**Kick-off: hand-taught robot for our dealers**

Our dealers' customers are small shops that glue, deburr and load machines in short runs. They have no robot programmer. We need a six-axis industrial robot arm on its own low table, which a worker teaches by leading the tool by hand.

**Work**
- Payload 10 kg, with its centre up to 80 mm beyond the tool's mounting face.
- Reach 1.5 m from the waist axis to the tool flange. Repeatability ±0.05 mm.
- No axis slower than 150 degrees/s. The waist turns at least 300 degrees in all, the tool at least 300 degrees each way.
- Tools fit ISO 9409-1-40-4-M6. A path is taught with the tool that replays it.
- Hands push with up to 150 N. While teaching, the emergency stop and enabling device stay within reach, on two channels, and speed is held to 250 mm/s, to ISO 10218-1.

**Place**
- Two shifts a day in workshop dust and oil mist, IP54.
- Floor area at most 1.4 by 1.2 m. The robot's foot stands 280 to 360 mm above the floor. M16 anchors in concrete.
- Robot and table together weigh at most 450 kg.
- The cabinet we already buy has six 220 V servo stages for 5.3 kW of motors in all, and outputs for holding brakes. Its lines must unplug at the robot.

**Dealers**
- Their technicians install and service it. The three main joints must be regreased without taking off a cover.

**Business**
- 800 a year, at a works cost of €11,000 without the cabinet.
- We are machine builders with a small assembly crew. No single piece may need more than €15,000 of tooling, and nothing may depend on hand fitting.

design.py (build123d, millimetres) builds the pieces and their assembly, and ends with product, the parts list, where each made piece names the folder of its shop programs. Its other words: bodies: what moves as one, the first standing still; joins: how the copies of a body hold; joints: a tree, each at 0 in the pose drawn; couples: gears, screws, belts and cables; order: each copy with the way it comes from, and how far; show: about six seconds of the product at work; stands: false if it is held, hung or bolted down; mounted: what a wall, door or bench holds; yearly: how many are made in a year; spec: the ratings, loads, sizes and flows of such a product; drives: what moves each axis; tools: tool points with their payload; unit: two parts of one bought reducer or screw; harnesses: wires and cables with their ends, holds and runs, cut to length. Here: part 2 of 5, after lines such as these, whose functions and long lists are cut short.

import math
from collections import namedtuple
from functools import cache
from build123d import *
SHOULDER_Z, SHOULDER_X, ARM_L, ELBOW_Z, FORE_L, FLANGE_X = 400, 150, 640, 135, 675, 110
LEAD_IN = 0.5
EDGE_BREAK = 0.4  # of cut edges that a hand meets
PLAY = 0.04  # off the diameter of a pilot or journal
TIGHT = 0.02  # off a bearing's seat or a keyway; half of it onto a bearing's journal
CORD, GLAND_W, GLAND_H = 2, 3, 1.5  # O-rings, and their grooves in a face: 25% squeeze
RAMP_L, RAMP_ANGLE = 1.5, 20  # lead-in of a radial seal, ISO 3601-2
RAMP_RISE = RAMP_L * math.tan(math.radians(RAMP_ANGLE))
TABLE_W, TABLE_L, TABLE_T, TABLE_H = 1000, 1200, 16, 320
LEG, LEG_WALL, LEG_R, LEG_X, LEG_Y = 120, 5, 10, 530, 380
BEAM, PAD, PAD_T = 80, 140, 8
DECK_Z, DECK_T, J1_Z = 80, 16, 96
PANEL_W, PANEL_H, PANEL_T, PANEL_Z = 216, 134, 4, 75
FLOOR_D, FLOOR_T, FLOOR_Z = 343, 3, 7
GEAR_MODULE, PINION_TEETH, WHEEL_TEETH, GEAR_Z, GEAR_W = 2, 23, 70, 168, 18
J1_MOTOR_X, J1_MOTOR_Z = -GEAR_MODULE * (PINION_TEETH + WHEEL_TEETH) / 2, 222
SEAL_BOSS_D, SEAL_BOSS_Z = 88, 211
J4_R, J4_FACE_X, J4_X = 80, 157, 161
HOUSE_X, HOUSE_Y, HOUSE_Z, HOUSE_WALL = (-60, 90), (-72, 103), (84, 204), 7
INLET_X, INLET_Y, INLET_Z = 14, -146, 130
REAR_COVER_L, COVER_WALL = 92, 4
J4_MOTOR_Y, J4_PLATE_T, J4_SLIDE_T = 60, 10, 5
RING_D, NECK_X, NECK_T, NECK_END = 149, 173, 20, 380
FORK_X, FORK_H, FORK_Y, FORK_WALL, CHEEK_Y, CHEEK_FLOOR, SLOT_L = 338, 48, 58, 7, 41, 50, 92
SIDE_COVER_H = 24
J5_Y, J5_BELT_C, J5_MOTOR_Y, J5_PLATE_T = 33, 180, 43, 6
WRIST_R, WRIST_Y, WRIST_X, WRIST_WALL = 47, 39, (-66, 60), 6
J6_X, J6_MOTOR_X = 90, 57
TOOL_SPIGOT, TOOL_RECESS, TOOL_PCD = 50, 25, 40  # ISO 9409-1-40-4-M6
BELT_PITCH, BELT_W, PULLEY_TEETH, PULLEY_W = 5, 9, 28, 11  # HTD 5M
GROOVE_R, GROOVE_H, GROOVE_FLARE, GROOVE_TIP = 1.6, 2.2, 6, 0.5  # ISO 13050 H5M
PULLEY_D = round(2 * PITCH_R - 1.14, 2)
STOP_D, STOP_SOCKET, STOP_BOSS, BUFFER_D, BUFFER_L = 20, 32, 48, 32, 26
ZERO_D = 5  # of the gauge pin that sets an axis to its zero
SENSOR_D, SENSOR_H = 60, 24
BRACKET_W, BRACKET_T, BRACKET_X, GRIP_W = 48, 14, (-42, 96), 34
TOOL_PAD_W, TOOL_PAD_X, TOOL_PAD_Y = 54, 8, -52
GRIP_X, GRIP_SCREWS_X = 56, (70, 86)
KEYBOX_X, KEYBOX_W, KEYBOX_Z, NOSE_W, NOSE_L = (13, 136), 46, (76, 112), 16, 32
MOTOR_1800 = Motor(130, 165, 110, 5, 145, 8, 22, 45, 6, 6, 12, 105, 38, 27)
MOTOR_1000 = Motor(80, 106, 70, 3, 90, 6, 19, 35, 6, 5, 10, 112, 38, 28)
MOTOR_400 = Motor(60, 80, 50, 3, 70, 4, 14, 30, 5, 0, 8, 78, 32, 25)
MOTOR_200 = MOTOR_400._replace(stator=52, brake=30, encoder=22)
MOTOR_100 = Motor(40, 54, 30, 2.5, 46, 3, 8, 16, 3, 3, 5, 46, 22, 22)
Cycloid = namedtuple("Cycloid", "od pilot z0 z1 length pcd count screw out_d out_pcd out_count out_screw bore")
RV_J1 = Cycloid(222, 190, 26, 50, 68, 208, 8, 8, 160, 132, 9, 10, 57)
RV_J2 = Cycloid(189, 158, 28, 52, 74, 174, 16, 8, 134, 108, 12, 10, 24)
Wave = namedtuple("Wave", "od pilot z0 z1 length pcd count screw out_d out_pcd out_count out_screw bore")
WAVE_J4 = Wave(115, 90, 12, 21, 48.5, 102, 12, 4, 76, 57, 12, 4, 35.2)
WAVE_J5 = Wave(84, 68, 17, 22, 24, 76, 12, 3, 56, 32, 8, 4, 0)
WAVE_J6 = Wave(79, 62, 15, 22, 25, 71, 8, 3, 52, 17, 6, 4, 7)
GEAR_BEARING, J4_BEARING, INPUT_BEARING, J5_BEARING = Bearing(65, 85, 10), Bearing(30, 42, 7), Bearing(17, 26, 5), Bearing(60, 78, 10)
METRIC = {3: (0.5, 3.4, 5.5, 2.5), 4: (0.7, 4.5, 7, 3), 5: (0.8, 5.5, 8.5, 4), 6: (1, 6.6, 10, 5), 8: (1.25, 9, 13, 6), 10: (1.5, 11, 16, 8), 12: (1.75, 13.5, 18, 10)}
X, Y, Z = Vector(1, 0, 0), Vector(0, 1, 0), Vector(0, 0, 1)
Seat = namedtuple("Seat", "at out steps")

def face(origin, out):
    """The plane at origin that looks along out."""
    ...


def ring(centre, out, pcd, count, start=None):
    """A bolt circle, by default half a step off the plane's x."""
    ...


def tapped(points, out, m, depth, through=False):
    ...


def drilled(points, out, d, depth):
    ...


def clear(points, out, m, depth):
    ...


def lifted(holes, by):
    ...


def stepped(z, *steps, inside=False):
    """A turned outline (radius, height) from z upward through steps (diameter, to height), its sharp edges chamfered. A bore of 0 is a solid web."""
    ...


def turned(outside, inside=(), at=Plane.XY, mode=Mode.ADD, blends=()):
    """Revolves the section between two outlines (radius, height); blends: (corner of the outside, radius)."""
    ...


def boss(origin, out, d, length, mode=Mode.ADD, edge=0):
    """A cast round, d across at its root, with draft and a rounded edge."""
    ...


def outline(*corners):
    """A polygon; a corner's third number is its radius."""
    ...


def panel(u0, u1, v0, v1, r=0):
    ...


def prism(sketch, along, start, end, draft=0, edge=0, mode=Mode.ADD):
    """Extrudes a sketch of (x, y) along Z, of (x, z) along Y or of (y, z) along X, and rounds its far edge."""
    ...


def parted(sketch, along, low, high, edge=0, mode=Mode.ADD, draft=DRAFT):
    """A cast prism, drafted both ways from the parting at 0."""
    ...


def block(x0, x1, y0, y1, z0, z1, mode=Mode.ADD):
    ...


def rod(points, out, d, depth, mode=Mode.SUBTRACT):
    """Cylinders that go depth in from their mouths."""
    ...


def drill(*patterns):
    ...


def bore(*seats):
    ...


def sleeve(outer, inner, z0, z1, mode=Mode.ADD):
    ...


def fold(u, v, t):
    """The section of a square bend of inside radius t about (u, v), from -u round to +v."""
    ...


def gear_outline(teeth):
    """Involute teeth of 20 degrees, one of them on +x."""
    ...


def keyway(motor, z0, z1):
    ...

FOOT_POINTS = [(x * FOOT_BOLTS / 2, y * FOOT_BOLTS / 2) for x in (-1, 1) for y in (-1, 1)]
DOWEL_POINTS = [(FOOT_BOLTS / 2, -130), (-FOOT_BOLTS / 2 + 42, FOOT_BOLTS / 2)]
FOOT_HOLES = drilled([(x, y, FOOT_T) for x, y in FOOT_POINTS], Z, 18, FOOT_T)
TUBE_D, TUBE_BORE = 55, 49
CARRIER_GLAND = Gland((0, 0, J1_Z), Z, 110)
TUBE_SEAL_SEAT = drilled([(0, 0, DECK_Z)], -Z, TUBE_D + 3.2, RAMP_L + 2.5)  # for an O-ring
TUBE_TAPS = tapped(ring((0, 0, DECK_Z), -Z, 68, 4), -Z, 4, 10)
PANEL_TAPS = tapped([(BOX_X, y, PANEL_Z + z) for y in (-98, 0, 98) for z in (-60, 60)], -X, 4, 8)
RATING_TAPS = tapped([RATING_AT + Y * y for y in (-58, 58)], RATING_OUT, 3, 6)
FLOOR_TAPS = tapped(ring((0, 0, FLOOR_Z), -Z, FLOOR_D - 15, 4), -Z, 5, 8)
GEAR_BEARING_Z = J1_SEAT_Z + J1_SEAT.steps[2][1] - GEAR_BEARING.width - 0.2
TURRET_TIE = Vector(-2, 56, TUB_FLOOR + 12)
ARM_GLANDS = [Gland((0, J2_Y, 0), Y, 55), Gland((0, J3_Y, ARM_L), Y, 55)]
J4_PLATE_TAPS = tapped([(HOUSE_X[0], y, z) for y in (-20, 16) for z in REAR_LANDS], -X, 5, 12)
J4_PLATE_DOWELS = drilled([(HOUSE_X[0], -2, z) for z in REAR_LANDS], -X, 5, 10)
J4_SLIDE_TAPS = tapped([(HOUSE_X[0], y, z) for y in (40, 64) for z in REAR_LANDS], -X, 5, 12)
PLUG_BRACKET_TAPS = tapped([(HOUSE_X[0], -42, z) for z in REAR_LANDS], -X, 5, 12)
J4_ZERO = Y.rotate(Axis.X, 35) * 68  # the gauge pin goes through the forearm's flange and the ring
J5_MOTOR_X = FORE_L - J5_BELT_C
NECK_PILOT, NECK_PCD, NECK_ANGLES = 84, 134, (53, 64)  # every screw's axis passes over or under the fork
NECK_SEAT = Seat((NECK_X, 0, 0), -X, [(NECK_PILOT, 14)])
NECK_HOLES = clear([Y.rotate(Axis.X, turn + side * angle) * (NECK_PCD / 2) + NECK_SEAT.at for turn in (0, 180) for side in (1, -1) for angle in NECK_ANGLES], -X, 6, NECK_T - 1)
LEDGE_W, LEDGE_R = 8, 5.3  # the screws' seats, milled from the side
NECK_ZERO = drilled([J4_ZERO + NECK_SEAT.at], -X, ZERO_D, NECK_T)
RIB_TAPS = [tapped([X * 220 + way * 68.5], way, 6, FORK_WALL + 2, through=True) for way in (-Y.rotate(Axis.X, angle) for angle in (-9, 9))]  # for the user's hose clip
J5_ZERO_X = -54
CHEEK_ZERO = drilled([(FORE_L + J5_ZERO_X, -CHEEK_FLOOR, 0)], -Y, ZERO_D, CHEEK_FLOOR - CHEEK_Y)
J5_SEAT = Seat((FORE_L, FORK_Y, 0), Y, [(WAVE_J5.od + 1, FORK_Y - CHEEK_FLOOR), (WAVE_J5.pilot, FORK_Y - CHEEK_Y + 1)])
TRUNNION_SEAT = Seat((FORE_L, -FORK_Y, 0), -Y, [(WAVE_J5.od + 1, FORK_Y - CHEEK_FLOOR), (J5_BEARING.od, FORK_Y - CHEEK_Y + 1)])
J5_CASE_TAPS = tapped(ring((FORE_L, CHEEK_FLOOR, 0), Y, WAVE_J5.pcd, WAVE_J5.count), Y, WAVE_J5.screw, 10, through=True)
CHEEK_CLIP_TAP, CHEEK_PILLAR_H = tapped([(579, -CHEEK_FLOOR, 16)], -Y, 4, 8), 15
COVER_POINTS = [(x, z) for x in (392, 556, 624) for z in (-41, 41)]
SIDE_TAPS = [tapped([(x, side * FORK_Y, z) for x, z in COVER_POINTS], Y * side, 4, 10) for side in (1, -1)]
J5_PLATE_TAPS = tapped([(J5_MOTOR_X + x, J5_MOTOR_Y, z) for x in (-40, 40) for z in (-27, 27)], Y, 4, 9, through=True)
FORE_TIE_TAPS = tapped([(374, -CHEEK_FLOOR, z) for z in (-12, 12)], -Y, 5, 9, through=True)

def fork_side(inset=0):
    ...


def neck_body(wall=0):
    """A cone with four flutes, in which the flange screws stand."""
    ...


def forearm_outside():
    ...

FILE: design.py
def cover_room_outline(inset):
    with BuildSketch() as room:
        add(fork_side(inset))
        with Locations(*[(x, z + math.copysign(5, z)) for x, z in COVER_POINTS]):
            SlotCenterToCenter(10, 14, rotation=90, mode=Mode.SUBTRACT)
    return room.sketch


@cache
def forearm_room():
    """The neck's bore, the motor room, its two windows and the pockets under the covers."""
    end = FORE_L - SLOT_L - FORK_WALL - 1
    with BuildPart() as room:
        prism(fork_side(FORK_WALL), Y, 8 - CHEEK_FLOOR, J5_MOTOR_Y - 8)
        block(end, 800, -60, 60, -60, 60, Mode.SUBTRACT)
        add(neck_body(FORK_WALL))
        rod([NECK_SEAT.at], -X, NECK_PILOT - 6, NECK_T, Mode.ADD)
        for side in (1, -1):
            prism(cover_room_outline(FORK_WALL), Y, side * CHEEK_FLOOR, side * FORK_Y)
        prism(cover_room_outline(FORK_WALL) & panel(FORK_X + 42, J5_MOTOR_X + 78, -60, 60), Y, J5_MOTOR_Y, FORK_Y)
        prism(panel(J5_MOTOR_X - 33, J5_MOTOR_X + 33, -32, 32, 4) + panel(J5_MOTOR_X - 100, J5_MOTOR_X, -17, 17, 8), Y, 0, FORK_Y)
        prism(panel(385, J5_MOTOR_X + 42, -32, 32, 8) + panel(356, 400, -6.5, 6.5, 6), Y, 0, -FORK_Y)
    return room.part


def ledge(p):
    """The two ends of the cutter's way along the seat of the flange screw at p."""
    return [Vector(NECK_X + NECK_HOLES.depth + LEDGE_W / 2, p.Y - math.copysign(LEDGE_R, p.Y), z) for z in (math.copysign(RING_D / 2 + 8, p.Z), p.Z - math.copysign(LEDGE_R, p.Z))]


def make_forearm():
    with BuildPart() as fore:
        add(forearm_outside())
        add(forearm_room(), mode=Mode.SUBTRACT)
        bore(NECK_SEAT, J5_SEAT, TRUNNION_SEAT)
        with BuildPart(mode=Mode.SUBTRACT):
            for outer, inner in map(ledge, NECK_HOLES.points):
                with BuildSketch(Plane((outer + inner) / 2, x_dir=Z, z_dir=Y * inner.Y)):
                    SlotCenterToCenter((outer - inner).length, LEDGE_W)
                extrude(amount=40)
        drill(NECK_HOLES, J5_CASE_TAPS, CHEEK_CLIP_TAP, J5_PLATE_TAPS, FORE_TIE_TAPS, *SIDE_TAPS, *RIB_TAPS, NECK_ZERO, CHEEK_ZERO)
    return fore.part


def side_cover_body(wall=0):
    """The right-hand cover; the left one is the same piece turned over."""
    with BuildPart() as cover:
        prism(fork_side(wall), Y, -FORK_Y, wall - FORK_Y - SIDE_COVER_H, 3, edge=9 - wall)
        if wall:
            with BuildSketch() as lugs:
                with Locations(*[(x, z + math.copysign(5, z)) for x, z in COVER_POINTS]):
                    SlotCenterToCenter(10, 18, rotation=90)
            prism(lugs.sketch, Y, -FORK_Y - SIDE_COVER_H, 1 - FORK_Y, 3, mode=Mode.SUBTRACT)
    return cover.part


SIDE_HOLES = clear(SIDE_TAPS[1].points, Y, 4, SIDE_COVER_H)
SIDE_SEAT_H = 8


def make_side_cover():
    with BuildPart() as cover:
        add(side_cover_body())
        add(side_cover_body(COVER_WALL), mode=Mode.SUBTRACT)
        with BuildSketch() as notches:
            with Locations(*[(x, z + math.copysign(6, z)) for x, z in COVER_POINTS]):
                SlotCenterToCenter(12, 8, rotation=90)
        prism(notches.sketch, Y, -FORK_Y - SIDE_SEAT_H, -FORK_Y - SIDE_COVER_H, mode=Mode.SUBTRACT)
        drill(SIDE_HOLES)
    return cover.part


# ---------------------------------------------------------------- wrist body

WRIST_IN_Y, WRIST_PILOT, TRUNNION_PILOT = 26, 60, 43
WRIST_DRIVE_SEAT = Seat((0, WRIST_Y, 0), Y, [(WAVE_J5.pilot + 2, WRIST_Y - J5_Y - 2.5), (WAVE_J5.out_d, WRIST_Y - J5_Y)])
WRIST_TRUNNION_SEAT = Seat((0, -WRIST_Y, 0), -Y, [(TRUNNION_PILOT, 11)])
TRUNNION_TAPS = tapped(ring(WRIST_TRUNNION_SEAT.at, -Y, 52, 4), -Y, 4, 12, through=True)
WRIST_FRONT_SEAT = Seat((WRIST_X[1], 0, 0), X, [(WRIST_PILOT, 14)])
J5_OUT_HOLES = clear(ring((0, J5_Y, 0), Y, WAVE_J5.out_pcd, WAVE_J5.out_count), Y, WAVE_J5.out_screw, J5_Y - WRIST_IN_Y)
J6_CASE_TAPS = tapped(ring(WRIST_FRONT_SEAT.at, X, WAVE_J6.pcd, WAVE_J6.count), X, WAVE_J6.screw, 7)
WRIST_ZERO = drilled([(J5_ZERO_X, -WRIST_Y, 0)], -Y, ZERO_D, 6)
NOSE_ZERO = drilled([(WRIST_X[1] - 8, 0, -WRIST_R)], -Z, ZERO_D, 6)  # a fork with two pins joins it to the hole in the tool flange
LEAD_OUT = -Z.rotate(Axis.X, 22)  # where the guiding device's lines leave the wrist
LEAD_HOLE = drilled([LEAD_OUT * WRIST_R], LEAD_OUT, 16, WRIST_WALL + 1)


@cache
def wrist_outside():
    with BuildPart() as wrist:
        turned([(WRIST_R, WRIST_X[0] - 1), (WRIST_R, WRIST_X[1])], at=Plane.YZ, blends=[(0, 12), (1, 3)])
        parted(panel(WRIST_X[0] - 0.8, 100, -60, 60), Y, -WRIST_Y, WRIST_Y, mode=Mode.INTERSECT, draft=1.2)
    return wrist.part


@cache
def wrist_room():
    with BuildPart() as room:
        turned([(WRIST_R - WRIST_WALL, WRIST_X[0] + 5), (WRIST_R - WRIST_WALL, WRIST_X[1] - 13)], at=Plane.YZ, blends=[(0, 7), (1, 3)])
        block(-100, 100, 10 - WRIST_Y, WRIST_IN_Y, -60, 60, Mode.INTERSECT)
    return room.part


def make_wrist_body():
    with BuildPart() as wrist:
        add(wrist_outside())
        add(wrist_room(), mode=Mode.SUBTRACT)
        bore(WRIST_DRIVE_SEAT, WRIST_TRUNNION_SEAT, WRIST_FRONT_SEAT)
        drill(J5_OUT_HOLES, J6_CASE_TAPS, TRUNNION_TAPS, WRIST_ZERO, NOSE_ZERO, LEAD_HOLE)
    return wrist.part


# ---------------------------------------------------------------- turned pieces unless said

Round = namedtuple("Round", "outside inside")


def lathe_piece(profile, *patterns):
    with BuildPart() as piece:
        turned(*profile)
        if patterns:
            drill(*patterns)
    return piece.part


def circle_of(holes):
    """The diameter and count of a bolt circle."""
    centre = sum(holes.points, Vector()) / len(holes.points)
    return round(2 * (holes.points[0] - centre).length, 3), len(holes.points)


TUBE_FLANGE, TUBE_L = 4, SEAL_BOSS_Z + 2 - DECK_Z
TUBE_NOSE = [((TUBE_D - PLAY) / 2, TUBE_L - RAMP_L), ((TUBE_D - PLAY) / 2 - RAMP_RISE, TUBE_L)]  # opens the O-ring and the lip seal
TUBE_COLLAR = (TUBE_SEAL_SEAT.d - 0.2, RAMP_L)  # fills the seat's lead-in and shuts the O-ring in behind it
CABLE_TUBE = Round(stepped(-TUBE_FLANGE, (78, 0), TUBE_COLLAR, (TUBE_D - PLAY, TUBE_L))[:-2] + TUBE_NOSE, stepped(-TUBE_FLANGE, (TUBE_BORE, TUBE_L), inside=True))
TUBE_HOLES = clear(ring((0, 0, -TUBE_FLANGE), -Z, *circle_of(TUBE_TAPS)), -Z, 4, TUBE_FLANGE)


def make_cable_tube():
    return lathe_piece(CABLE_TUBE, TUBE_HOLES)


PINION_L, PINION_SEAT = J1_MOTOR_Z - MOTOR_1800.pilot_h - 1 - GEAR_Z, 8.5
PINION = Round(stepped(0, (GEAR_MODULE * (PINION_TEETH + 2), GEAR_W), (36, PINION_L)), stepped(0, (30, PINION_SEAT), (MOTOR_1800.shaft, PINION_L), inside=True))


def make_waist_pinion():
    with BuildPart() as pinion:
        turned(*PINION)
        extrude(gear_outline(PINION_TEETH), PINION_L, dir=Z, mode=Mode.INTERSECT)
        keyway(MOTOR_1800, 0, PINION_L)
    return pinion.part


J4_INPUT_X, J4_INPUT_D, J4_INPUT_PCD = J4_X - 54.5, 44, 38
J4_SHAFT_END, J4_JOURNAL_X = HOUSE_X[0] - 30, HOUSE_X[0] - J4_BEARING.width
J4_SHAFT = Round(stepped(J4_SHAFT_END, (30 - PLAY, J4_JOURNAL_X))[:-1] + stepped(J4_JOURNAL_X, (J4_BEARING.bore + TIGHT / 2, HOUSE_X[0]), (32, J4_INPUT_X - 6), (49, J4_INPUT_X + 2))[1:],
                 stepped(J4_SHAFT_END, (25, J4_INPUT_X), (J4_INPUT_D, J4_INPUT_X + 2), inside=True))
J4_SHAFT_HOLES = clear(ring((0, 0, J4_INPUT_X), Z, J4_INPUT_PCD, 6), Z, 3, 6)
SHAFT_FLAT, SHAFT_FLAT_Z, SHAFT_FLAT_W = 0.5, J4_SHAFT_END + PULLEY_W + 4, 6  # under the pulley's set screws


def make_roll_shaft():
    with BuildPart() as shaft:
        turned(*J4_SHAFT)
        for side in (-1, 1):
            block(-10, 10, side * (15 - SHAFT_FLAT), side * 16, SHAFT_FLAT_Z - SHAFT_FLAT_W / 2, SHAFT_FLAT_Z + SHAFT_FLAT_W / 2, Mode.SUBTRACT)
        drill(J4_SHAFT_HOLES)
    return shaft.part


LINER_D, LINER_WALL, LINER_X = 22, 1, (J4_SHAFT_END - 3, NECK_X + 3)
J4_RING = Round(stepped(J4_X - 2, (RING_D, NECK_X), (NECK_PILOT - PLAY, NECK_X + 3)), stepped(J4_X - 2, (WAVE_J4.out_d, J4_X), (LINER_D + 0.1, NECK_X + 3), inside=True))
J4_OUT_HOLES = clear(ring((0, 0, NECK_X + 3), Z, WAVE_J4.out_pcd, WAVE_J4.out_count), Z, WAVE_J4.out_screw, NECK_X + 3 - J4_X)
J4_RING_TAPS = tapped([(p.Y, p.Z, NECK_X) for p in NECK_HOLES.points], Z, 6, NECK_X - J4_X + 2, through=True)
RING_ZERO = drilled([(J4_ZERO.Y, J4_ZERO.Z, NECK_X)], Z, ZERO_D + 1, J4_RING_TAPS.depth)


def make_roll_flange():
    """The bright ring between elbow and forearm."""
    return lathe_piece(J4_RING, J4_OUT_HOLES, J4_RING_TAPS, RING_ZERO)


def make_cable_liner():
    with BuildPart() as liner:
        sleeve(LINER_D, LINER_D - 2 * LINER_WALL, *LINER_X)
    return liner.part


def groove_side(inset=0):
    """One side of the groove on +x, or of a path inset from it: root, end of the root's arc, end of the flank, end of the tip's arc; and the centres of both arcs."""
    root = X * (PULLEY_D / 2 - GROOVE_H + GROOVE_R)
    along, across = X.rotate(Axis.Z, GROOVE_FLARE), Y.rotate(Axis.Z, GROOVE_FLARE)
    start = root + across * (GROOVE_R + GROOVE_TIP)
    tip = start + along * (math.sqrt((PULLEY_D / 2 - GROOVE_TIP) ** 2 - start.dot(across) ** 2) - start.dot(along))
    return [root - X * (GROOVE_R - inset), root + across * (GROOVE_R - inset), tip - across * (GROOVE_TIP + inset), tip + tip.normalized() * (GROOVE_TIP + inset)], root, tip


def belt_grooves(z0, z1):
    (a, b, c, d), _, _ = groove_side()
    with BuildSketch(mode=Mode.PRIVATE) as gap:
        with BuildLine():
            TangentArc(a, b, tangent=Y)
            Line(b, c)
            TangentArc(c, d, tangent=c - b)
            Polyline(d, d + X, (d.X + 1, 0))
            mirror(about=Plane.XZ)
        make_face()
    with BuildSketch() as grooves:
        with PolarLocations(0, PULLEY_TEETH, 180 / PULLEY_TEETH):
            add(gap.sketch)
    prism(grooves.sketch, Z, z0, z1, mode=Mode.SUBTRACT)


# A driven pulley's teeth run from z = 0 to PULLEY_W.
J4_PULLEY = Round(stepped(-12, (33, -8), (39, 0), (PULLEY_D, PULLEY_W)), stepped(-12, (30, PULLEY_W), inside=True))
J4_PULLEY_TAPS = [tapped([way * 19.5 - Z * 4], way, 4, 5, through=True) for way in (Y, -Y)]
# The J5 input runs in two bearings in the nose of a cap, and its pulley is a cup over them. Heights are the forearm's y.
# The outer rings are shut in between the nose's lip and a disc on the reducer's back; the pulley clamps the inner rings through a spacer.
J5_BACK_Y, J5_BACK_D, J5_PULLEY_Y = J5_Y + WAVE_J5.length, 62, 62
LIP_BORE, LIP_T, RETAINER_T, SPACER_T = 24, 1, 1, 1.5
J5_BEARINGS_Y = J5_BACK_Y + RETAINER_T
J5_LIP_Y = J5_BEARINGS_Y + 2 * INPUT_BEARING.width
J5_HUB_Y = J5_LIP_Y + 2 * SPACER_T
J5_CAP = Round(stepped(J5_Y + WAVE_J5.z1, (WAVE_J5.od, J5_BACK_Y + 1), (69, J5_PULLEY_Y - 1), (32, J5_LIP_Y + LIP_T)),
               [*stepped(J5_Y + WAVE_J5.z1, (J5_BACK_D, J5_BEARINGS_Y), (INPUT_BEARING.od - TIGHT / 2, J5_LIP_Y), inside=True)[:-2],
                ((INPUT_BEARING.od - TIGHT / 2) / 2, J5_LIP_Y), (LIP_BORE / 2, J5_LIP_Y), (LIP_BORE / 2, J5_LIP_Y + LIP_T)])
J5_CAP_HOLES = clear(ring((0, 0, J5_BACK_Y + 1), Z, WAVE_J5.pcd, WAVE_J5.count), Z, WAVE_J5.screw, 3)
J5_PULLEY = Round(stepped(0, (PULLEY_D, PULLEY_W)), stepped(0, (33.5, J5_LIP_Y + SPACER_T - J5_PULLEY_Y), (INPUT_BEARING.bore, J5_HUB_Y - J5_PULLEY_Y), (0, PULLEY_W), inside=True))
J5_PULLEY_HOLES = clear(ring((0, 0, PULLEY_W), Z, 10, 4), Z, 3, J5_PULLEY_Y + PULLEY_W - J5_HUB_Y)


def make_bend_cap():
    return lathe_piece(J5_CAP, J5_CAP_HOLES)


def retainer_outline():
    with BuildSketch() as flat:
        Circle(J5_BACK_D / 2 - 0.2)
        Circle(LIP_BORE / 2, mode=Mode.SUBTRACT)
    return flat.sketch


def make_bearing_retainer():
    return plate(retainer_outline(), RETAINER_T)


def make_roll_pulley():
    with BuildPart() as pulley:
        turned(*J4_PULLEY)
        belt_grooves(0, PULLEY_W)
        drill(*J4_PULLEY_TAPS)
    return pulley.part


def make_bend_pulley():
    with BuildPart() as pulley:
        turned(*J5_PULLEY)
        belt_grooves(0, PULLEY_W)
        drill(J5_PULLEY_HOLES)
    return pulley.part


# The trunnion turns with the wrist; its z runs inward from the wrist's flat, and its bell mouth lets fingers at the J6 plugs.
TRUNNION_BORE, TRUNNION_L, TRUNNION_FLANGE = 38, CHEEK_FLOOR - WRIST_Y, 2
TRUNNION_FACE = -TRUNNION_L - TRUNNION_FLANGE
TRUNNION = Round(stepped(TRUNNION_FACE, (J5_BEARING.bore + 4, -TRUNNION_L), (J5_BEARING.bore + TIGHT / 2, 0), (TRUNNION_PILOT - PLAY, 3)),
                 [(TRUNNION_BORE / 2 + flare, z) for flare, z in ((3, TRUNNION_FACE), (1, TRUNNION_FACE + 1.5), (0, TRUNNION_FACE + 4), (0, 2.5), (0.5, 3))])
TRUNNION_HOLES = clear(ring((0, 0, TRUNNION_FACE), -Z, *circle_of(TRUNNION_TAPS)), -Z, 4, -TRUNNION_FACE)
WRIST_CLIP_TAP = tapped([(0, 26, TRUNNION_FACE)], -Z, 4, 8)


def make_trunnion():
    return lathe_piece(TRUNNION, TRUNNION_HOLES, WRIST_CLIP_TAP)


# Pressed into a reamed socket; its head keeps the buffer on.
STOP_PIN = Round(stepped(-STOP_SOCKET, (STOP_D + 2 * TIGHT, BUFFER_L), (STOP_D + 4, BUFFER_L + 3)), ())


def make_stop_pin():
    return lathe_piece(STOP_PIN)


J6_SEAT_X = J6_X - WAVE_J6.z1
J6_PLATE = Round(stepped(J6_MOTOR_X, (WRIST_PILOT - PLAY, WRIST_X[1]), (WAVE_J6.od, J6_SEAT_X)), stepped(J6_MOTOR_X, (MOTOR_100.pilot, J6_SEAT_X - 4), (WAVE_J6.pilot, J6_SEAT_X), inside=True))
J6_PLATE_HOLES = clear(ring((0, 0, J6_SEAT_X), Z, WAVE_J6.pcd, WAVE_J6.count), Z, WAVE_J6.screw, J6_SEAT_X - WRIST_X[1])
J6_MOTOR_TAPS = tapped(ring((0, 0, J6_SEAT_X - 4), Z, MOTOR_100.pcd, 4), Z, MOTOR_100.screw, J6_SEAT_X - 4 - J6_MOTOR_X, through=True)


def make_twist_motor_plate():
    return lathe_piece(J6_PLATE, J6_PLATE_HOLES, J6_MOTOR_TAPS)


# ISO 9409-1-40-4-M6
RECESS_H = 11  # leaves 7 over the screws' heads for the tool's spigot
TOOL_FLANGE = Round(stepped(J6_X - 2, (WAVE_J6.pilot, FLANGE_X - 7), (TOOL_SPIGOT, FLANGE_X)), stepped(J6_X - 2, (WAVE_J6.out_d, J6_X), (0, FLANGE_X - RECESS_H), (TOOL_RECESS, FLANGE_X), inside=True))
FLANGE_SEAL_SEAT = drilled([(0, 0, J6_X)], -Z, 10.2, 1.15)  # an O-ring closes the reducer's bore
FLANGE_ZERO = drilled([(0, -WAVE_J6.pilot / 2, J6_X + 9)], -Y, ZERO_D, 6)
J6_OUT_HOLES = clear(ring((0, 0, FLANGE_X - RECESS_H), Z, WAVE_J6.out_pcd, WAVE_J6.out_count), Z, WAVE_J6.out_screw, FLANGE_X - RECESS_H - J6_X)
TOOL_TAPS = tapped(ring((0, 0, FLANGE_X), Z, TOOL_PCD, 4), Z, 6, 11)
TOOL_DOWEL = drilled([(0, TOOL_PCD / 2, FLANGE_X)], Z, 6, 8)


def make_tool_flange():
    return lathe_piece(TOOL_FLANGE, J6_OUT_HOLES, TOOL_TAPS, TOOL_DOWEL, FLANGE_SEAL_SEAT, FLANGE_ZERO)


# ---------------------------------------------------------------- plates

def plate(flat, thickness, *patterns):
    with BuildPart() as piece:
        prism(flat, Z, 0, thickness)
        if patterns:
            drill(*patterns)
    return piece.part


def pierced(flat, *groups):
    """A flat outline less groups of round holes (diameter, places)."""
    with BuildSketch() as sketch:
        add(flat)
        for d, places in groups:
            with Locations(*places):
                Circle(d / 2, mode=Mode.SUBTRACT)
    return sketch.sketch


# The J4 plates' x and y are the elbow's y and z, and their front faces look up.
J4_BEARING_SEAT = Seat((0, ELBOW_Z, J4_PLATE_T), Z, [(J4_BEARING.od, J4_BEARING.width + 0.5), (38, J4_PLATE_T)])  # H7: the outer ring floats
J4_PLATE_HOLES = clear([(p.Y, p.Z, J4_PLATE_T) for p in J4_PLATE_TAPS.points], Z, 5, J4_PLATE_T)
# The lower dowel places the plate; the upper one only clocks it, in a slot that leaves the dowels' pitch free.
J4_DOWEL_HOLE, J4_DOWEL_SLOT = (drilled([(p.Y, p.Z, J4_PLATE_T)], Z, J4_PLATE_DOWELS.d, J4_PLATE_T) for p in J4_PLATE_DOWELS.points)
DOWEL_FLOAT = 1
PILLAR_TAP, PILLAR_H = tapped([(-21, 113, 0)], -Z, 4, J4_PLATE_T, through=True), 55
J4_MOTOR_TAPS = tapped(ring((J4_MOTOR_Y, ELBOW_Z, J4_SLIDE_T), Z, MOTOR_400.pcd, 4), Z, MOTOR_400.screw, J4_SLIDE_T, through=True)
TAKE_UP = 4  # slide of a motor that tightens its belt
PLATE_Z = (HOUSE_Z[0] + 6.5, HOUSE_Z[1] - 6.5)


def bearing_plate_outline():
    return panel(-28, 25, *PLATE_Z, 4)


def make_roll_bearing_plate():
    with BuildPart() as piece:
        prism(bearing_plate_outline(), Z, 0, J4_PLATE_T)
        bore(J4_BEARING_SEAT)
        drill(J4_PLATE_HOLES, J4_DOWEL_HOLE, PILLAR_TAP)
        with BuildSketch(face(J4_DOWEL_SLOT.points[0], Z)):
            SlotCenterToCenter(DOWEL_FLOAT, J4_DOWEL_SLOT.d, rotation=90)
        extrude(amount=-J4_PLATE_T, mode=Mode.SUBTRACT)
    return piece.part


def roll_plate_outline():
    low, high = PLATE_Z
    with BuildSketch() as flat:
        add(outline((29, low, 4), (75, low, 4), (75, 104, 5), (92, 104, 3), (92, 167, 4), (75, 175, 8), (75, high, 4), (29, high, 4)))
        with Locations((J4_MOTOR_Y, ELBOW_Z)):
            Circle(MOTOR_400.pilot / 2 + 0.35, mode=Mode.SUBTRACT)
        with Locations(*[(p.Y, p.Z) for p in J4_SLIDE_TAPS.points]):
            SlotCenterToCenter(TAKE_UP, METRIC[5][1], mode=Mode.SUBTRACT)
    return flat.sketch


def make_roll_motor_plate():
    return plate(roll_plate_outline(), J4_SLIDE_T, J4_MOTOR_TAPS)


J5_MOTOR_TAPS = tapped(ring((0, 0, J5_PLATE_T), Z, MOTOR_200.pcd, 4), Z, MOTOR_200.screw, J5_PLATE_T, through=True)


def bend_plate_outline():
    with BuildSketch() as flat:
        add(outline((-49, -34, 4), (-49, 34, 4), (49, 34, 4), (49, -34, 4)))
        Circle(MOTOR_200.pilot / 2 + 0.35, mode=Mode.SUBTRACT)
        with Locations(*[(p.X - J5_MOTOR_X, p.Z) for p in J5_PLATE_TAPS.points]):
            SlotCenterToCenter(TAKE_UP, METRIC[4][1], mode=Mode.SUBTRACT)
    return flat.sketch


def make_bend_motor_plate():
    return plate(bend_plate_outline(), J5_PLATE_T, J5_MOTOR_TAPS)


# Connector plate, seen from inside the base. Sockets of sizes 16B and 6B: x, flange, cut-out and hole pitch.
Socket = namedtuple("Socket", "x flange cutout pitch")
POWER_SOCKET, SIGNAL_SOCKET, SOCKET_Y = Socket(-38, 113, 86, 103), Socket(59, 80, 52, 70), -28
BOARD_AT, BOARD_SIZE, BOARD_T, STANDOFF_H = (-30, 26), (124, 46), 1.6, 8
BOARD_POINTS = [(x * (BOARD_SIZE[0] / 2 - 5), y * (BOARD_SIZE[1] / 2 - 5)) for x in (-1, 0, 1) for y in (-1, 1)]
BATTERY_AT, BATTERY_EARS = (66, 26), [(0, -21), (0, 21)]
SOCKET_TAPS = tapped([(s.x + x * s.pitch / 2, SOCKET_Y + y, 0) for s in (POWER_SOCKET, SIGNAL_SOCKET) for x in (-1, 1) for y in (-16, 16)], -Z, 4, PANEL_T, through=True)
BOARD_TAPS = tapped([(BOARD_AT[0] + x, BOARD_AT[1] + y, PANEL_T) for x, y in BOARD_POINTS], Z, 3, PANEL_T, through=True)
BATTERY_TAPS = tapped([(BATTERY_AT[0] + x, BATTERY_AT[1] + y, PANEL_T) for x, y in BATTERY_EARS], Z, 3, PANEL_T, through=True)
EARTH_TAP = tapped([(20, -3, PANEL_T), (-89, -3, PANEL_T)], Z, 4, PANEL_T, through=True)


def connector_plate_outline():
    with BuildSketch() as flat:
        RectangleRounded(PANEL_W, PANEL_H, 6)
        for socket in (POWER_SOCKET, SIGNAL_SOCKET):
            with Locations((socket.x, SOCKET_Y)):
                RectangleRounded(socket.cutout, 35, 2, mode=Mode.SUBTRACT)
    return pierced(flat.sketch, (METRIC[4][1], [(p.Y, p.Z - PANEL_Z) for p in PANEL_TAPS.points]))


def make_connector_plate():
    return plate(connector_plate_outline(), PANEL_T, SOCKET_TAPS, BOARD_TAPS, BATTERY_TAPS, EARTH_TAP)

def make_encoder_board():
    w, h = BOARD_SIZE
    return plate(pierced(panel(-w / 2, w / 2, -h / 2, h / 2), (3.2, BOARD_POINTS)), BOARD_T)


def rating_plate_outline():
    return pierced(panel(-64, 64, -8, 8, 2), (METRIC[3][1], [(p.Y, 0) for p in RATING_TAPS.points]))


def make_rating_plate():
    return plate(rating_plate_outline(), 1)


TIE_T, TIE_AT, POST_T, POST_H, POST_FOOT = 3, 28, 4, 112, 12
TIE_HOLES = (METRIC[5][1], [(0, -12), (0, 12)])
# The carrier hangs from the post through the J1 tube, so that the trunk turns with the turret and isn't twisted. Its x and y are the turret's y and z
CARRIER_HALF, CARRIER_SCREWS_Z, CARRIER_TIES_Z, HEEL_R, HEEL_L, HEEL_Z = 11, (244, 262), (64, 226), 46, 22, 32
CARRIER_TAPS = tapped([(0, z, POST_T) for z in CARRIER_SCREWS_Z], Z, 5, POST_T, through=True)


def waist(along, half=9):
    """One edge of a strip along x, notched for a cable tie."""
    return [(along - 5, half, 1), (along - 5, half - 4, 1), (along + 5, half - 4, 1), (along + 5, half, 1)]


def tongue(reach, middle=0):
    """The end of a tongue along x, waisted at reach."""
    edge = [*waist(reach), (reach + 10, 9, 2)]
    return [(x, middle + y, r) for x, y, r in edge] + [(x, middle - y, r) for x, y, r in edge[::-1]]


def tie_outline():
    return pierced(outline((-8, 19, 3), (8, 19, 3), (8, 9, 2), *tongue(TIE_AT), (8, -9, 2), (8, -19, 3), (-8, -19, 3)), TIE_HOLES)


def make_tie_plate():
    return plate(tie_outline(), TIE_T)


def post_outline(reach=POST_H):
    """A foot, and an upright that holds carrier and trunk over the J1 axis."""
    axis, screws_x = -TURRET_TIE.Y, [reach - POST_H + z - TURRET_TIE.Z for z in CARRIER_SCREWS_Z]
    flat = outline((-8, 19, 3), (reach - 88, 19, 10), (reach - 14, axis + 9, 6), *tongue(reach, axis), (screws_x[0] - 10, axis - 9, 4), (screws_x[0] - 10, -19, 4), (-8, -19, 3))
    return pierced(flat, TIE_HOLES, (METRIC[5][1], [(x, axis) for x in screws_x]))


def make_tie_post():
    with BuildPart() as post:
        prism(post_outline() & panel(-20, POST_FOOT, -30, 30), Z, 0, POST_T)
        revolve(post.faces().sort_by(Axis.X)[-1], Axis((POST_FOOT, 0, 2 * POST_T), -Y), 90)
        with BuildSketch(Plane((POST_FOOT + POST_T, 0, 0), x_dir=Z, z_dir=X)):
            add(post_outline().mirror(Plane.XZ) & panel(2 * POST_T, 200, -80, 80))
        extrude(amount=POST_T)
    return post.part


def carrier_outline(reach=HEEL_R + HEEL_L):
    edge = [(y, z, r) for tie in CARRIER_TIES_Z for z, y, r in waist(tie, CARRIER_HALF)] + [(CARRIER_HALF, CARRIER_SCREWS_Z[1] + 10, 4)]
    return outline(*edge[::-1], (CARRIER_HALF, HEEL_Z + 9, 14), *tongue(reach, HEEL_Z), (-CARRIER_HALF, HEEL_Z - 9, 32), *[(-y, z, r) for y, z, r in edge]).mirror(Plane.YZ)


def make_cable_carrier():
    """Its heel is bent to point along the coil."""
    with BuildPart() as carrier:
        prism(carrier_outline() & panel(-HEEL_R, 50, 0, 400), Z, 0, POST_T)
        revolve(carrier.faces().sort_by(Axis.X)[0], Axis((-HEEL_R, 0, -POST_T), -Y), 90)
        heel = [(POST_T, HEEL_Z + 9, 0), *tongue(HEEL_L, HEEL_Z), (POST_T, HEEL_Z - 9, 0)]
        prism(outline(*[(y, -z, r) for z, y, r in heel]), X, -HEEL_R - POST_T, -HEEL_R - 2 * POST_T)
        drill(CARRIER_TAPS)
    return carrier.part


def glide_outline():
    """The base's floor, on which the trunk's coil slides"""
    with BuildSketch() as flat:
        Circle(FLOOR_D / 2)
    return pierced(flat.sketch, (METRIC[5][1], [(p.X, p.Y) for p in FLOOR_TAPS.points]))


def make_glide_plate():
    return plate(glide_outline(), FLOOR_T)


# The plug bracket, in the elbow's frame: a panel for the wrist's plugs, a wall and a roof between the leads and the J4 shaft, and three ties
GUARD_T, GUARD_Y, GUARD_Z, ROOF_X, ROOF_Y = 2, -30, (106, 156), (-50, 70), 24
GUARD_END, HINGE_TOP, FORK_TIE_Y, CROSS_TIE, WALL_TIE, PLUGS_Y = -2, 144, -76, (INLET_X + 6, -14), (-13, 138), -49
# Each pair of plugs: kind, height, and the cut-out that it latches in. The largest is 19 across corners, and passes the conduit's bore of 26.
PARTING = {"W5": ("Mini-Fit 2x3", 116, (14.4, 10.2)), "W6": ("Mini-Fit 2x3", 135, (14.4, 10.2)), "We": ("DF11 14", 153, (16.6, 5.6)), "Wt": ("DF11 16", 166, (18.6, 5.6))}


def tie_slots():
    """For a tie round leads that run along y."""
    with BuildSketch() as slots:
        with GridLocations(10, 0, 2, 1):
            RectangleRounded(4, 8, 1)
    return slots.sketch


def guard_wall():
    (low, top), rear = GUARD_Z, HOUSE_X[0] + GUARD_T
    with BuildSketch() as flat:
        add(outline((rear, low), (GUARD_END, low, 10), (GUARD_END, top), (ROOF_X[0], top), (ROOF_X[0], HINGE_TOP, 3), (rear, HINGE_TOP)))
        add(Pos(*WALL_TIE) * Rot(0, 0, -45) * tie_slots(), mode=Mode.SUBTRACT)
    return flat.sketch


def guard_roof():
    (rear, front), edge = ROOF_X, GUARD_Y + GUARD_T
    fork = [(x, -y, r) for y, x, r in tongue(-FORK_TIE_Y, INLET_X)][::-1]
    with BuildSketch() as flat:
        add(outline((rear, edge), (INLET_X - 9, edge, 3), *fork, (INLET_X + 9, edge, 6), (front, edge, 6), (front, ROOF_Y, 6), (rear, ROOF_Y, 6)))
        add(Pos(*CROSS_TIE) * tie_slots(), mode=Mode.SUBTRACT)
    return flat.sketch


def plug_panel():
    (low, high), edge, ear = PLATE_Z, GUARD_Y - 2 * GUARD_T, PLUG_BRACKET_TAPS.points[0].Y - 7
    with BuildSketch() as flat:
        add(outline((edge, low, 3), (edge, high, 3), (ear, high, 3), (ear, high - 16, 3), (PLUGS_Y - 15, high - 16, 3), (PLUGS_Y - 15, low + 15, 3), (ear, low + 15, 3), (ear, low, 3)))
        for _, z, cutout in PARTING.values():
            with Locations((PLUGS_Y, z)):
                RectangleRounded(*cutout, 0.8, mode=Mode.SUBTRACT)
    return pierced(flat.sketch, (METRIC[5][1], [(p.Y, p.Z) for p in PLUG_BRACKET_TAPS.points]))


def make_plug_bracket():
    (low, top), rear = GUARD_Z, HOUSE_X[0]
    with BuildPart() as bracket:
        prism(guard_wall(), Y, GUARD_Y, GUARD_Y - GUARD_T)
        prism(fold(GUARD_Y + GUARD_T, top, GUARD_T), X, ROOF_X[0], GUARD_END)
        prism(guard_roof(), Z, top + GUARD_T, top + 2 * GUARD_T)
        prism(fold(rear + GUARD_T, GUARD_Y - 2 * GUARD_T, GUARD_T), Z, low, HINGE_TOP)
        prism(plug_panel(), X, rear - GUARD_T, rear)
    return bracket.part


# ---------------------------------------------------------------- table

LEG_POINTS = [(x, y) for x in (-LEG_X, LEG_X) for y in (-LEG_Y, 0, LEG_Y)]
LEG_L, BEAM_L = TABLE_H - TABLE_T - PAD_T, 2 * LEG_X - LEG
TABLE_DOWELS = drilled([(x, y, TABLE_T) for x, y in DOWEL_POINTS], Z, 10, TABLE_T)


def table_outline():
    return pierced(panel(-TABLE_L / 2, TABLE_L / 2, -TABLE_W / 2, TABLE_W / 2, 5), (FOOT_HOLES.d, FOOT_POINTS))


def make_table_top():
    with BuildPart() as top:
        prism(table_outline(), Z, 0, TABLE_T)
        chamfer([edge for side in top.faces().filter_by(Plane.XY) for edge in side.outer_wire().edges()], EDGE_BREAK)
        drill(TABLE_DOWELS)
    return top.part


def box_tube(size, length):
    with BuildPart() as tube:
        with BuildSketch():
            RectangleRounded(size, size, LEG_R)
            RectangleRounded(size - 2 * LEG_WALL, size - 2 * LEG_WALL, LEG_R - LEG_WALL, mode=Mode.SUBTRACT)
        extrude(amount=length)
    return tube.part


def make_table_leg():
    return box_tube(LEG, LEG_L)


def make_table_beam():
    return box_tube(BEAM, BEAM_L)


def table_foot_outline():
    return pierced(panel(-PAD / 2 - 40, PAD / 2, -PAD / 2, PAD / 2, 6), (18, [(-PAD / 2 - 16, 0)]), (20, [(0, 0)]))  # floor anchor and vent


def make_table_foot():
    return plate(table_foot_outline(), PAD_T)


# ---------------------------------------------------------------- guiding device, in the tool's frame

BRACKET_Z = SENSOR_H + BRACKET_T
SENSOR_TAPS = tapped(ring((0, 0, SENSOR_H), Z, 36, 4, 0), Z, 5, 8, through=True)
SENSOR_HOLES = clear(ring((0, 0, 16), Z, TOOL_PCD, 4), Z, 6, 16)
BRACKET_HOLES = clear([*lifted(SENSOR_TAPS, BRACKET_T), *[(x, 0, BRACKET_Z) for x in GRIP_SCREWS_X]], Z, 5, BRACKET_T)
KEY_HOLES = drilled([(p.X, p.Y, BRACKET_Z) for p in SENSOR_HOLES.points], Z, 11, BRACKET_T)  # the four flange screws go through: the device comes off whole
# The tool goes beside the knob, behind the sensor, on a pad to ISO 9409-1-40-4-M6
PAD_SEAT = Seat((TOOL_PAD_X, TOOL_PAD_Y, BRACKET_Z), Z, [(TOOL_RECESS, 6)])
PAD_TAPS = tapped(ring(PAD_SEAT.at, Z, TOOL_PCD, 4), Z, 6, BRACKET_T, through=True)
PAD_DOWEL = drilled([X * (TOOL_PCD / 2) + PAD_SEAT.at], Z, TOOL_DOWEL.d, TOOL_DOWEL.depth)
GRIP_HOLES = clear(BRACKET_HOLES.points[4:], -Z, 5, KEYBOX_Z[0] - BRACKET_Z)
KEYBOX_FLOOR, KEYBOX_LID_T = 8, 2
KEYBOX_TAPS = tapped([(p.X, 0, KEYBOX_Z[0]) for p in GRIP_HOLES.points], -Z, 5, KEYBOX_FLOOR, through=True)
LID_TAPS = tapped([(x, y, KEYBOX_Z[1]) for x in (KEYBOX_X[0] + 21, KEYBOX_X[1] - 7) for y in (-11, 11)], Z, 3, 7)
KNOB_TAP = tapped([(KEYBOX_X[0], 0, sum(KEYBOX_Z) / 2)], -X, 8, 13)
BUTTON_X, BUTTON_D = 80, 12
# The socket, the stop button and the enabling switch, under the thumb, are on the far side
SWITCH_D, KEYBOX_WALL = 16, 3
TEACH_SOCKET_HOLE, STOP_BUTTON_HOLE = (drilled([(x, -KEYBOX_W / 2, 98)], -Y, d + 0.2, KEYBOX_WALL) for x, d in ((57, BUTTON_D), (104, SWITCH_D)))
ENABLE_TAP = drilled([(GRIP_X + 52, -GRIP_W / 2, 58)], -Y, SWITCH_D, 14)  # M16 x 1
ENABLE_CORE = drilled(ENABLE_TAP.points, -Y, SWITCH_D - 1, 28)
GRIP_WAY = drilled([(GRIP_X + 50, 5, KEYBOX_Z[0])], Z, 9, 16)
KEYBOX_WAY = drilled(GRIP_WAY.points, -Z, GRIP_WAY.d, KEYBOX_FLOOR)
SENSOR_GLAND_TAP = tapped([(GRIP_X - 9, 12, KEYBOX_Z[0])], -Z, 8, KEYBOX_FLOOR, through=True)
SENSOR_OUT = X.rotate(Axis.Z, -10)  # of its lead
SENSOR_LEAD = SENSOR_OUT * (SENSOR_D / 2 + 8) + Z * 9


def bracket_outline(grow=0):
    (rear, front), half, r = BRACKET_X, BRACKET_W / 2 + grow, 12 + grow
    pad = TOOL_PAD_W / 2 + grow
    tab = [(TOOL_PAD_X - pad, -half, 7 - grow), (TOOL_PAD_X - pad, TOOL_PAD_Y - pad, r), (TOOL_PAD_X + pad, TOOL_PAD_Y - pad, r), (TOOL_PAD_X + pad, -half, 7 - grow)]
    return outline((rear - grow, -half, r), *tab, (front + grow, -half, r), (front + grow, half, r), (rear - grow, half, r))


def make_handle_bracket():
    with BuildPart() as bracket:
        prism(bracket_outline(), Z, SENSOR_H, BRACKET_Z)
        bore(PAD_SEAT)
        drill(BRACKET_HOLES, KEY_HOLES, PAD_TAPS, PAD_DOWEL)
    return bracket.part


def grip_outline():
    corners = [(0, BRACKET_Z, 7), (48, BRACKET_Z, 14), (66, 45, 25), (123, 30, 7.5), (128, 51, 9), (87, 63, 30), (74, KEYBOX_Z[0], 10), (0, KEYBOX_Z[0], 7)]
    return outline(*[(GRIP_X + x, z, r) for x, z, r in corners])


def make_grip():
    with BuildPart() as grip:
        prism(grip_outline(), Y, -GRIP_W / 2, GRIP_W / 2)
        fillet([e for f in grip.faces().filter_by(Axis.Y) for e in f.edges()], 6)
        drill(GRIP_HOLES, ENABLE_TAP, GRIP_WAY)
        turned([(ENABLE_CORE.d / 2, 0), (ENABLE_CORE.d / 2, ENABLE_CORE.depth), (0.2, ENABLE_CORE.depth + 2.7)], at=face(ENABLE_CORE.points[0], Y), mode=Mode.SUBTRACT)
    return grip.part


def keybox_outline(grow=0):
    """Its nose tapers, to let a key at the flange screws."""
    nose, rear = KEYBOX_X
    side = [(nose, NOSE_W / 2, 2), (nose + NOSE_L, KEYBOX_W / 2, 10), (rear, KEYBOX_W / 2, 10)]
    with BuildSketch() as plan:
        add(outline(*[(x, -y, r) for x, y, r in side], *side[::-1]))
        if grow:
            offset(amount=grow)
    return plan.sketch


def keybox_pocket(inset=0):
    return panel(KEYBOX_X[0] + 27 + inset, KEYBOX_X[1] - 13 - inset, KEYBOX_WALL + inset - KEYBOX_W / 2, KEYBOX_W / 2 - KEYBOX_WALL - inset, max(7 - inset, 0))


def make_button_box():
    with BuildPart() as box:
        prism(keybox_outline(), Z, *KEYBOX_Z)
        prism(keybox_pocket(), Z, KEYBOX_Z[0] + KEYBOX_FLOOR, KEYBOX_Z[1], mode=Mode.SUBTRACT)
        drill(KEYBOX_TAPS, LID_TAPS, KNOB_TAP, STOP_BUTTON_HOLE, TEACH_SOCKET_HOLE, KEYBOX_WAY, SENSOR_GLAND_TAP)
    return box.part


def button_lid_outline():
    return pierced(keybox_outline(), (METRIC[3][1], [(p.X, p.Y) for p in LID_TAPS.points]), (BUTTON_D + 0.4, [(BUTTON_X, 0)]))


def make_button_lid():
    return plate(button_lid_outline(), KEYBOX_LID_T)


# ---------------------------------------------------------------- bought servo motors: face on z = 0, shaft along +z

# Each joint's motor, the way its plugs come out, and the height of its terminal box.
SERVOS = {"J1": (MOTOR_1800, -Z, 18), "J2": (MOTOR_1800, Z, 18), "J3": (MOTOR_1000, X, 14), "J4": (MOTOR_400, -Y, 10), "J5": (MOTOR_200, X, 8), "J6": (MOTOR_100, X, 6.5)}
ROUND_PLUGS = {"Motor plug": (17, 21), "Encoder plug": (12, 15)}  # of J3, socket and body: neither fits the other's socket
# The covered motors' plugs, for power, encoder and brake, and their sockets: along the row, across it, deep
SMALL_PLUGS = {"Micro-Fit 2x3": (10.1, 7.1, 6), "JST GH 7": (10.2, 4.4, 3)}  # the brake shares the power plug
LARGE_PLUGS = {"Mega-Fit 2x2": (12.9, 13.2, 11), "JST GH 7": SMALL_PLUGS["JST GH 7"], "Micro-Fit 2": (4.1, 7.1, 6)}  # Mega-Fit: 600 V, 20 A a pin
MOTOR_PLUGS = {"J1": LARGE_PLUGS, "J2": LARGE_PLUGS, "J4": SMALL_PLUGS, "J5": SMALL_PLUGS, "J6": SMALL_PLUGS}


def motor_holes(m):
    return clear(ring((0, 0, -m.flange), -Z, m.pcd, 4), -Z, m.screw, m.flange)


def motor_section(m, relieved=True):
    with BuildSketch() as section:
        Rectangle(m.frame, m.frame)
        Circle(m.corner / 2, mode=Mode.INTERSECT)
        if relieved:
            room = METRIC[m.screw][2] / 2 + 1
            with GridLocations(*[m.pcd / math.sqrt(2) + 20] * 2, 2, 2):
                RectangleRounded(20 + 2 * room, 20 + 2 * room, room, mode=Mode.SUBTRACT)
    return section.sketch


def rotor_steps(m, gap=0):
    """Code disc, brake disc and magnet core on the shaft."""
    journal, end = m.shaft + 3 + 0.1 * gap, -m.stator - m.brake
    discs = [(0.45 * m.frame, end - 10, end - 8), (0.6 * m.frame, end + 8, end + 12), (0.52 * m.frame, 8 - m.stator, -m.flange - 6)]
    points = [(journal / 2, end - 12 - gap)]
    for d, z0, z1 in discs:
        points += [(journal / 2, z0 - 0.2 * gap), ((d + gap) / 2, z0 - 0.2 * gap), ((d + gap) / 2, z1 + 0.2 * gap), (journal / 2, z1 + 0.2 * gap)]
    return [*points, (journal / 2, m.pilot_h + 1)]


@cache
def make_stator(m):
    with BuildPart() as stator:
        prism(motor_section(m, False), Z, -m.flange, 0)
        prism(motor_section(m), Z, -m.stator, -m.flange)
        turned(stepped(-1, (m.pilot - PLAY, m.pilot_h)))
        turned(rotor_steps(m, 1), mode=Mode.SUBTRACT)
        drill(motor_holes(m))
    return stator.part


def key_length(m):
    return {22: 32, 19: 25, 14: 16, 8: 10}[m.shaft]


def key_place(m):
    return Plane((m.shaft / 2 - {3: 1.8, 5: 3, 6: 3.5}[m.key], 0, m.shaft_l - 2 - key_length(m) / 2), x_dir=Z, z_dir=X).location


def make_key(m, less=0):
    with BuildPart() as key:  # DIN 6885 A
        with BuildSketch():
            SlotOverall(key_length(m), m.key - less)
        extrude(amount=m.key)
    return key.part


def tip_tap(m):
    return tapped([(0, 0, m.shaft_l)], Z, m.tip, 2.5 * m.tip, through=True)


@cache
def make_rotor(m):
    with BuildPart() as rotor:
        turned([*rotor_steps(m), (m.shaft / 2, m.pilot_h + 1), (m.shaft / 2, m.shaft_l - LEAD_IN), (m.shaft / 2 - LEAD_IN, m.shaft_l)])
        add(key_place(m) * make_key(m, TIGHT), mode=Mode.SUBTRACT)  # P9
        if m.tip:
            drill(tip_tap(m))
    return rotor.part


def motor_sockets(joint):
    """The mouths of the power and the encoder socket, the place of a brake socket between them, and the way their rows run."""
    m, out, high = SERVOS[joint]
    middle, half = Vector(m.frame / 2 + high / 2, 0, -m.stator - m.brake / 2), Vector(high / 2, 0.25 * m.frame, m.brake / 2)
    across, apart = {"J3": (Z, 15), "J4": (Z, 9.5)}.get(joint, (Y, 0.115 * m.frame))
    return [middle + out * abs(out.dot(half)) + across * (side * apart) for side in (1, -1, 0)], Y if out.Z else Z


def make_brake(joint):
    m, out, high = SERVOS[joint]
    mouths, row = motor_sockets(joint)
    with BuildPart() as brake:
        prism(motor_section(m), Z, -m.stator - m.brake, -m.stator)
        block(0, m.frame / 2 + high, -0.25 * m.frame, 0.25 * m.frame, -m.stator - m.brake, -m.stator)
        turned(rotor_steps(m, 1), mode=Mode.SUBTRACT)
        if joint == "J3":  # this motor stands in the open, and has sealed round sockets
            block(m.frame / 2, m.frame / 2 + high, -0.25 * m.frame, 0.25 * m.frame, mouths[1].Z - 10, mouths[0].Z + 13)
            for mouth, (socket, _) in zip(mouths, ROUND_PLUGS.values()):
                rod([mouth], out, socket, 9)
        else:
            for mouth, size in zip(mouths, MOTOR_PLUGS[joint].values()):
                with Locations(Plane(mouth, x_dir=row, z_dir=out)):
                    Box(*size, align=(Align.CENTER, Align.CENTER, Align.MAX), mode=Mode.SUBTRACT)
    return brake.part


PLUG_H, PLUG_ARM = 62, 30


def make_round_plug(socket, d):
    """An angled round plug; its cable leaves along x."""
    with BuildPart() as plug:
        turned(stepped(-8.5, (socket, 0), (d, 16), (d - 3, 26), (d, PLUG_H + 10)))
        turned([(d / 2 - 1.5, 0), (d / 2 - 1.5, PLUG_ARM - 10), (d / 4, PLUG_ARM)], at=face((0, 0, PLUG_H), X))
    return plug.part


@cache
def make_encoder(m):
    with BuildPart() as encoder:
        boss((0, 0, -m.stator - m.brake), -Z, (0.68 if m.frame > 80 else 0.86) * m.frame, m.encoder, edge=m.frame / 16)
        turned(rotor_steps(m, 1), mode=Mode.SUBTRACT)
    return encoder.part


# ---------------------------------------------------------------- bought reducers: output face on z = 0, input toward +z

def case_holes(r):
    """Flange holes, from the face that the screws' heads bear on."""
    return clear(ring((0, 0, r.z1 if r == WAVE_J5 else r.z0), Z, r.pcd, r.count), Z if r == WAVE_J5 else -Z, r.screw, r.z1 - r.z0)


def output_taps(r):
    return tapped(ring((0, 0, 0), -Z, r.out_pcd, r.out_count), -Z, r.out_screw, 18 if r.out_screw > 4 else 11, through=True)


def races(r):
    """Outside, bore and both ends of each main bearing: an angular-contact pair, or one row of crossed rollers."""
    if isinstance(r, Cycloid):
        return [(r.out_d + 8, r.out_d - 10, z, z + 12) for z in (9, r.length - 24)]
    return [(r.out_d + 6, r.out_d - 6, 5, 11)]


def groove(r):
    """Root diameter and ends of the O-ring's groove on the case's pilot: 20% squeeze."""
    return r.pilot - 3.2, r.z1 + 5, r.z1 + 7.7


def make_reducer_case(r):
    large = isinstance(r, Cycloid)
    start, back = (6, r.length) if large else (3, r.length - 2)
    neck = [] if large else [(r.out_d + 0.6 if r == WAVE_J5 else input_d(r) + 0.1, r.length)]
    rear = J5_BACK_D if r == WAVE_J5 else r.pilot
    with BuildPart() as case:
        turned(stepped(start, (r.pilot - PLAY, r.z0), (r.od, r.z1), (rear - PLAY, r.length)), stepped(start, (r.out_d + 0.6, back), *neck, inside=True))
        for race in races(r):
            sleeve(*race, Mode.SUBTRACT)
        if large:
            sleeve(r.pilot + 1, *groove(r), Mode.SUBTRACT)
        drill(case_holes(r))
    return case.part


def make_main_bearing(r):
    outer, inner, z0, z1 = races(r)[0]
    with BuildPart() as bearing:
        sleeve(outer, inner, 0, z1 - z0)
    return bearing.part


def input_d(r):
    return 35 if r == WAVE_J4 else 20


def make_reducer_output(r):
    end = r.length if isinstance(r, Cycloid) else r.length - 2.3
    with BuildPart() as output:
        turned(stepped(0, (r.out_d - PLAY, end)))
        for outer, inner, z0, z1 in races(r):
            sleeve(outer, inner - 0.06, z0 - 0.05, z1 + 0.05, Mode.SUBTRACT)
        if r.bore:
            sleeve(r.bore, 0, 0, end, Mode.SUBTRACT)
        if isinstance(r, Wave):  # the flexspline's cup
            sleeve(r.out_d - 4, 0, 13, end, Mode.SUBTRACT)
        else:  # grease passes along the three crankshafts, into a recess inside the O-ring
            recess = (CARRIER_GLAND if r == RV_J1 else ARM_GLANDS[0]).d - 4
            sleeve(recess, 0, 0, 3, Mode.SUBTRACT)
            drill(drilled(ring((0, 0, 0), -Z, recess - 10, 3), -Z, 8, end))
        if r == RV_J1:  # seat of the centre gear
            sleeve(76.1, 0, r.length - 20, end, Mode.SUBTRACT)
            sleeve(84.4, 0, r.length - 20, r.length - 11.8, Mode.SUBTRACT)
        drill(output_taps(r))
    return output.part


def make_centre_gear():
    r, low = RV_J1, GEAR_Z - J1_Z + 1
    with BuildPart() as gear:
        extrude(Pos(0, 0, low) * Rot(0, 0, 180 / WHEEL_TEETH) * gear_outline(WHEEL_TEETH), GEAR_W - 2, dir=Z)
        sleeve(76, 0, r.length - 19.9, low)
        sleeve(84, 0, r.length - 19.9, r.length - 11.9)
        turned(stepped(low + 1, (GEAR_BEARING.bore + 5, GEAR_BEARING_Z - J1_Z), (GEAR_BEARING.bore + TIGHT / 2, GEAR_BEARING_Z - J1_Z + GEAR_BEARING.width)))
        sleeve(r.bore, 0, 0, 120, Mode.SUBTRACT)
    return gear.part


def make_input_gear(r, m, hub, length):
    """On the motor's shaft, in the motor's frame; its teeth aren't drawn"""
    start = m.pilot_h + 1
    with BuildPart() as gear:
        turned(stepped(start, (hub, m.shaft_l + 4), (r.bore - 0.1, length)), stepped(start, (m.shaft, m.shaft_l + 0.5), (METRIC[m.tip][1], length), inside=True))
        keyway(m, start, m.shaft_l)
    return gear.part


def make_shoulder_output():
    with BuildPart() as output:
        add(make_reducer_output(RV_J2))
        sleeve(44, 0, RV_J2.length - 9, RV_J2.length, Mode.SUBTRACT)
    return output.part


J4_INPUT_TAPS = tapped(ring((0, 0, J4_X - J4_INPUT_X), Z, J4_INPUT_PCD, 6), Z, 3, 5, through=True)
J5_INPUT_END = J5_HUB_Y - J5_Y - 0.1  # short of the pulley's web
J5_INPUT_TAPS = tapped(ring((0, 0, J5_INPUT_END), Z, *circle_of(J5_PULLEY_HOLES)), Z, 3, 9, through=True)


def make_wave_generator(r):
    cam = (r.out_d - 4.1, r.length - 2.2)
    with BuildPart() as generator:
        if r == WAVE_J4:
            end = J4_X - J4_INPUT_X
            turned(stepped(2, (input_d(r), 13.2), (44, r.length - 16), cam, (input_d(r), r.length + 0.3), (J4_INPUT_D - PLAY, end)), stepped(2, (29, end), inside=True))
            drill(J4_INPUT_TAPS)
        elif r == WAVE_J5:
            turned(stepped(13.2, cam, (input_d(r), J5_BEARINGS_Y - J5_Y), (INPUT_BEARING.bore - TIGHT, J5_INPUT_END)))
            drill(J5_INPUT_TAPS)
        else:
            end, tip = J6_X - J6_MOTOR_X - MOTOR_100.pilot_h - 1, J6_X - J6_MOTOR_X - MOTOR_100.shaft_l
            turned(stepped(13.2, cam, (input_d(r), end)), stepped(13.2, (METRIC[3][1], tip - 0.2), (MOTOR_100.shaft, end), inside=True))
            keyway(MOTOR_100, tip, end)
    return generator.part


# ---------------------------------------------------------------- other bought parts

def make_ring_seal(d, z=-GLAND_H / 2, cord=CORD):
    """An O-ring of bore d, unsqueezed, in the middle of its groove."""
    with BuildPart() as seal:
        with BuildSketch(Plane.XZ):
            with Locations(((d + cord) / 2, z)):
                Circle(cord / 2)
        revolve(axis=Axis.Z)
    return seal.part


def make_o_ring(r):
    root, z0, z1 = groove(r)
    return make_ring_seal((root + r.pilot) / 2 - CORD, (z0 + z1) / 2)


def make_lip_seal(shaft, outer, width):
    lip, rim = shaft / 2, outer / 2
    with BuildPart() as seal:  # DIN 3760 A
        turned([(rim, 0), (rim, width), (rim - 2, width), (rim - 2, 2), (lip + 2.5, 2), (lip + 2.5, width - 1)], [(lip + 1, 0), (lip, width - 3), (lip, width - 1)])
    return seal.part


def make_bearing_ring(b, inner_ring):
    """One ring of a ball bearing; the inner one carries the balls."""
    middle = (b.bore + b.od) / 2
    with BuildPart() as race:
        if inner_ring:
            sleeve(middle - 2, b.bore, 0, b.width)
            sleeve(middle + 2.5, middle - 2, 0.3 * b.width, 0.7 * b.width)
        else:
            sleeve(b.od, middle - 1.9, 0, b.width)
            sleeve(middle + 2.56, 0, 0.3 * b.width - 0.05, 0.7 * b.width + 0.05, Mode.SUBTRACT)
            for z in (0, b.width - 0.3):
                sleeve(middle + 1.5, 0, z, z + 0.3, Mode.SUBTRACT)
    return race.part


PULLEY_HUB = 8
MOTOR_PULLEY_TAPS = [tapped([way * 15 + Z * (2.9 - PULLEY_HUB)], way, 4, 9, through=True) for way in (Y, -X)]
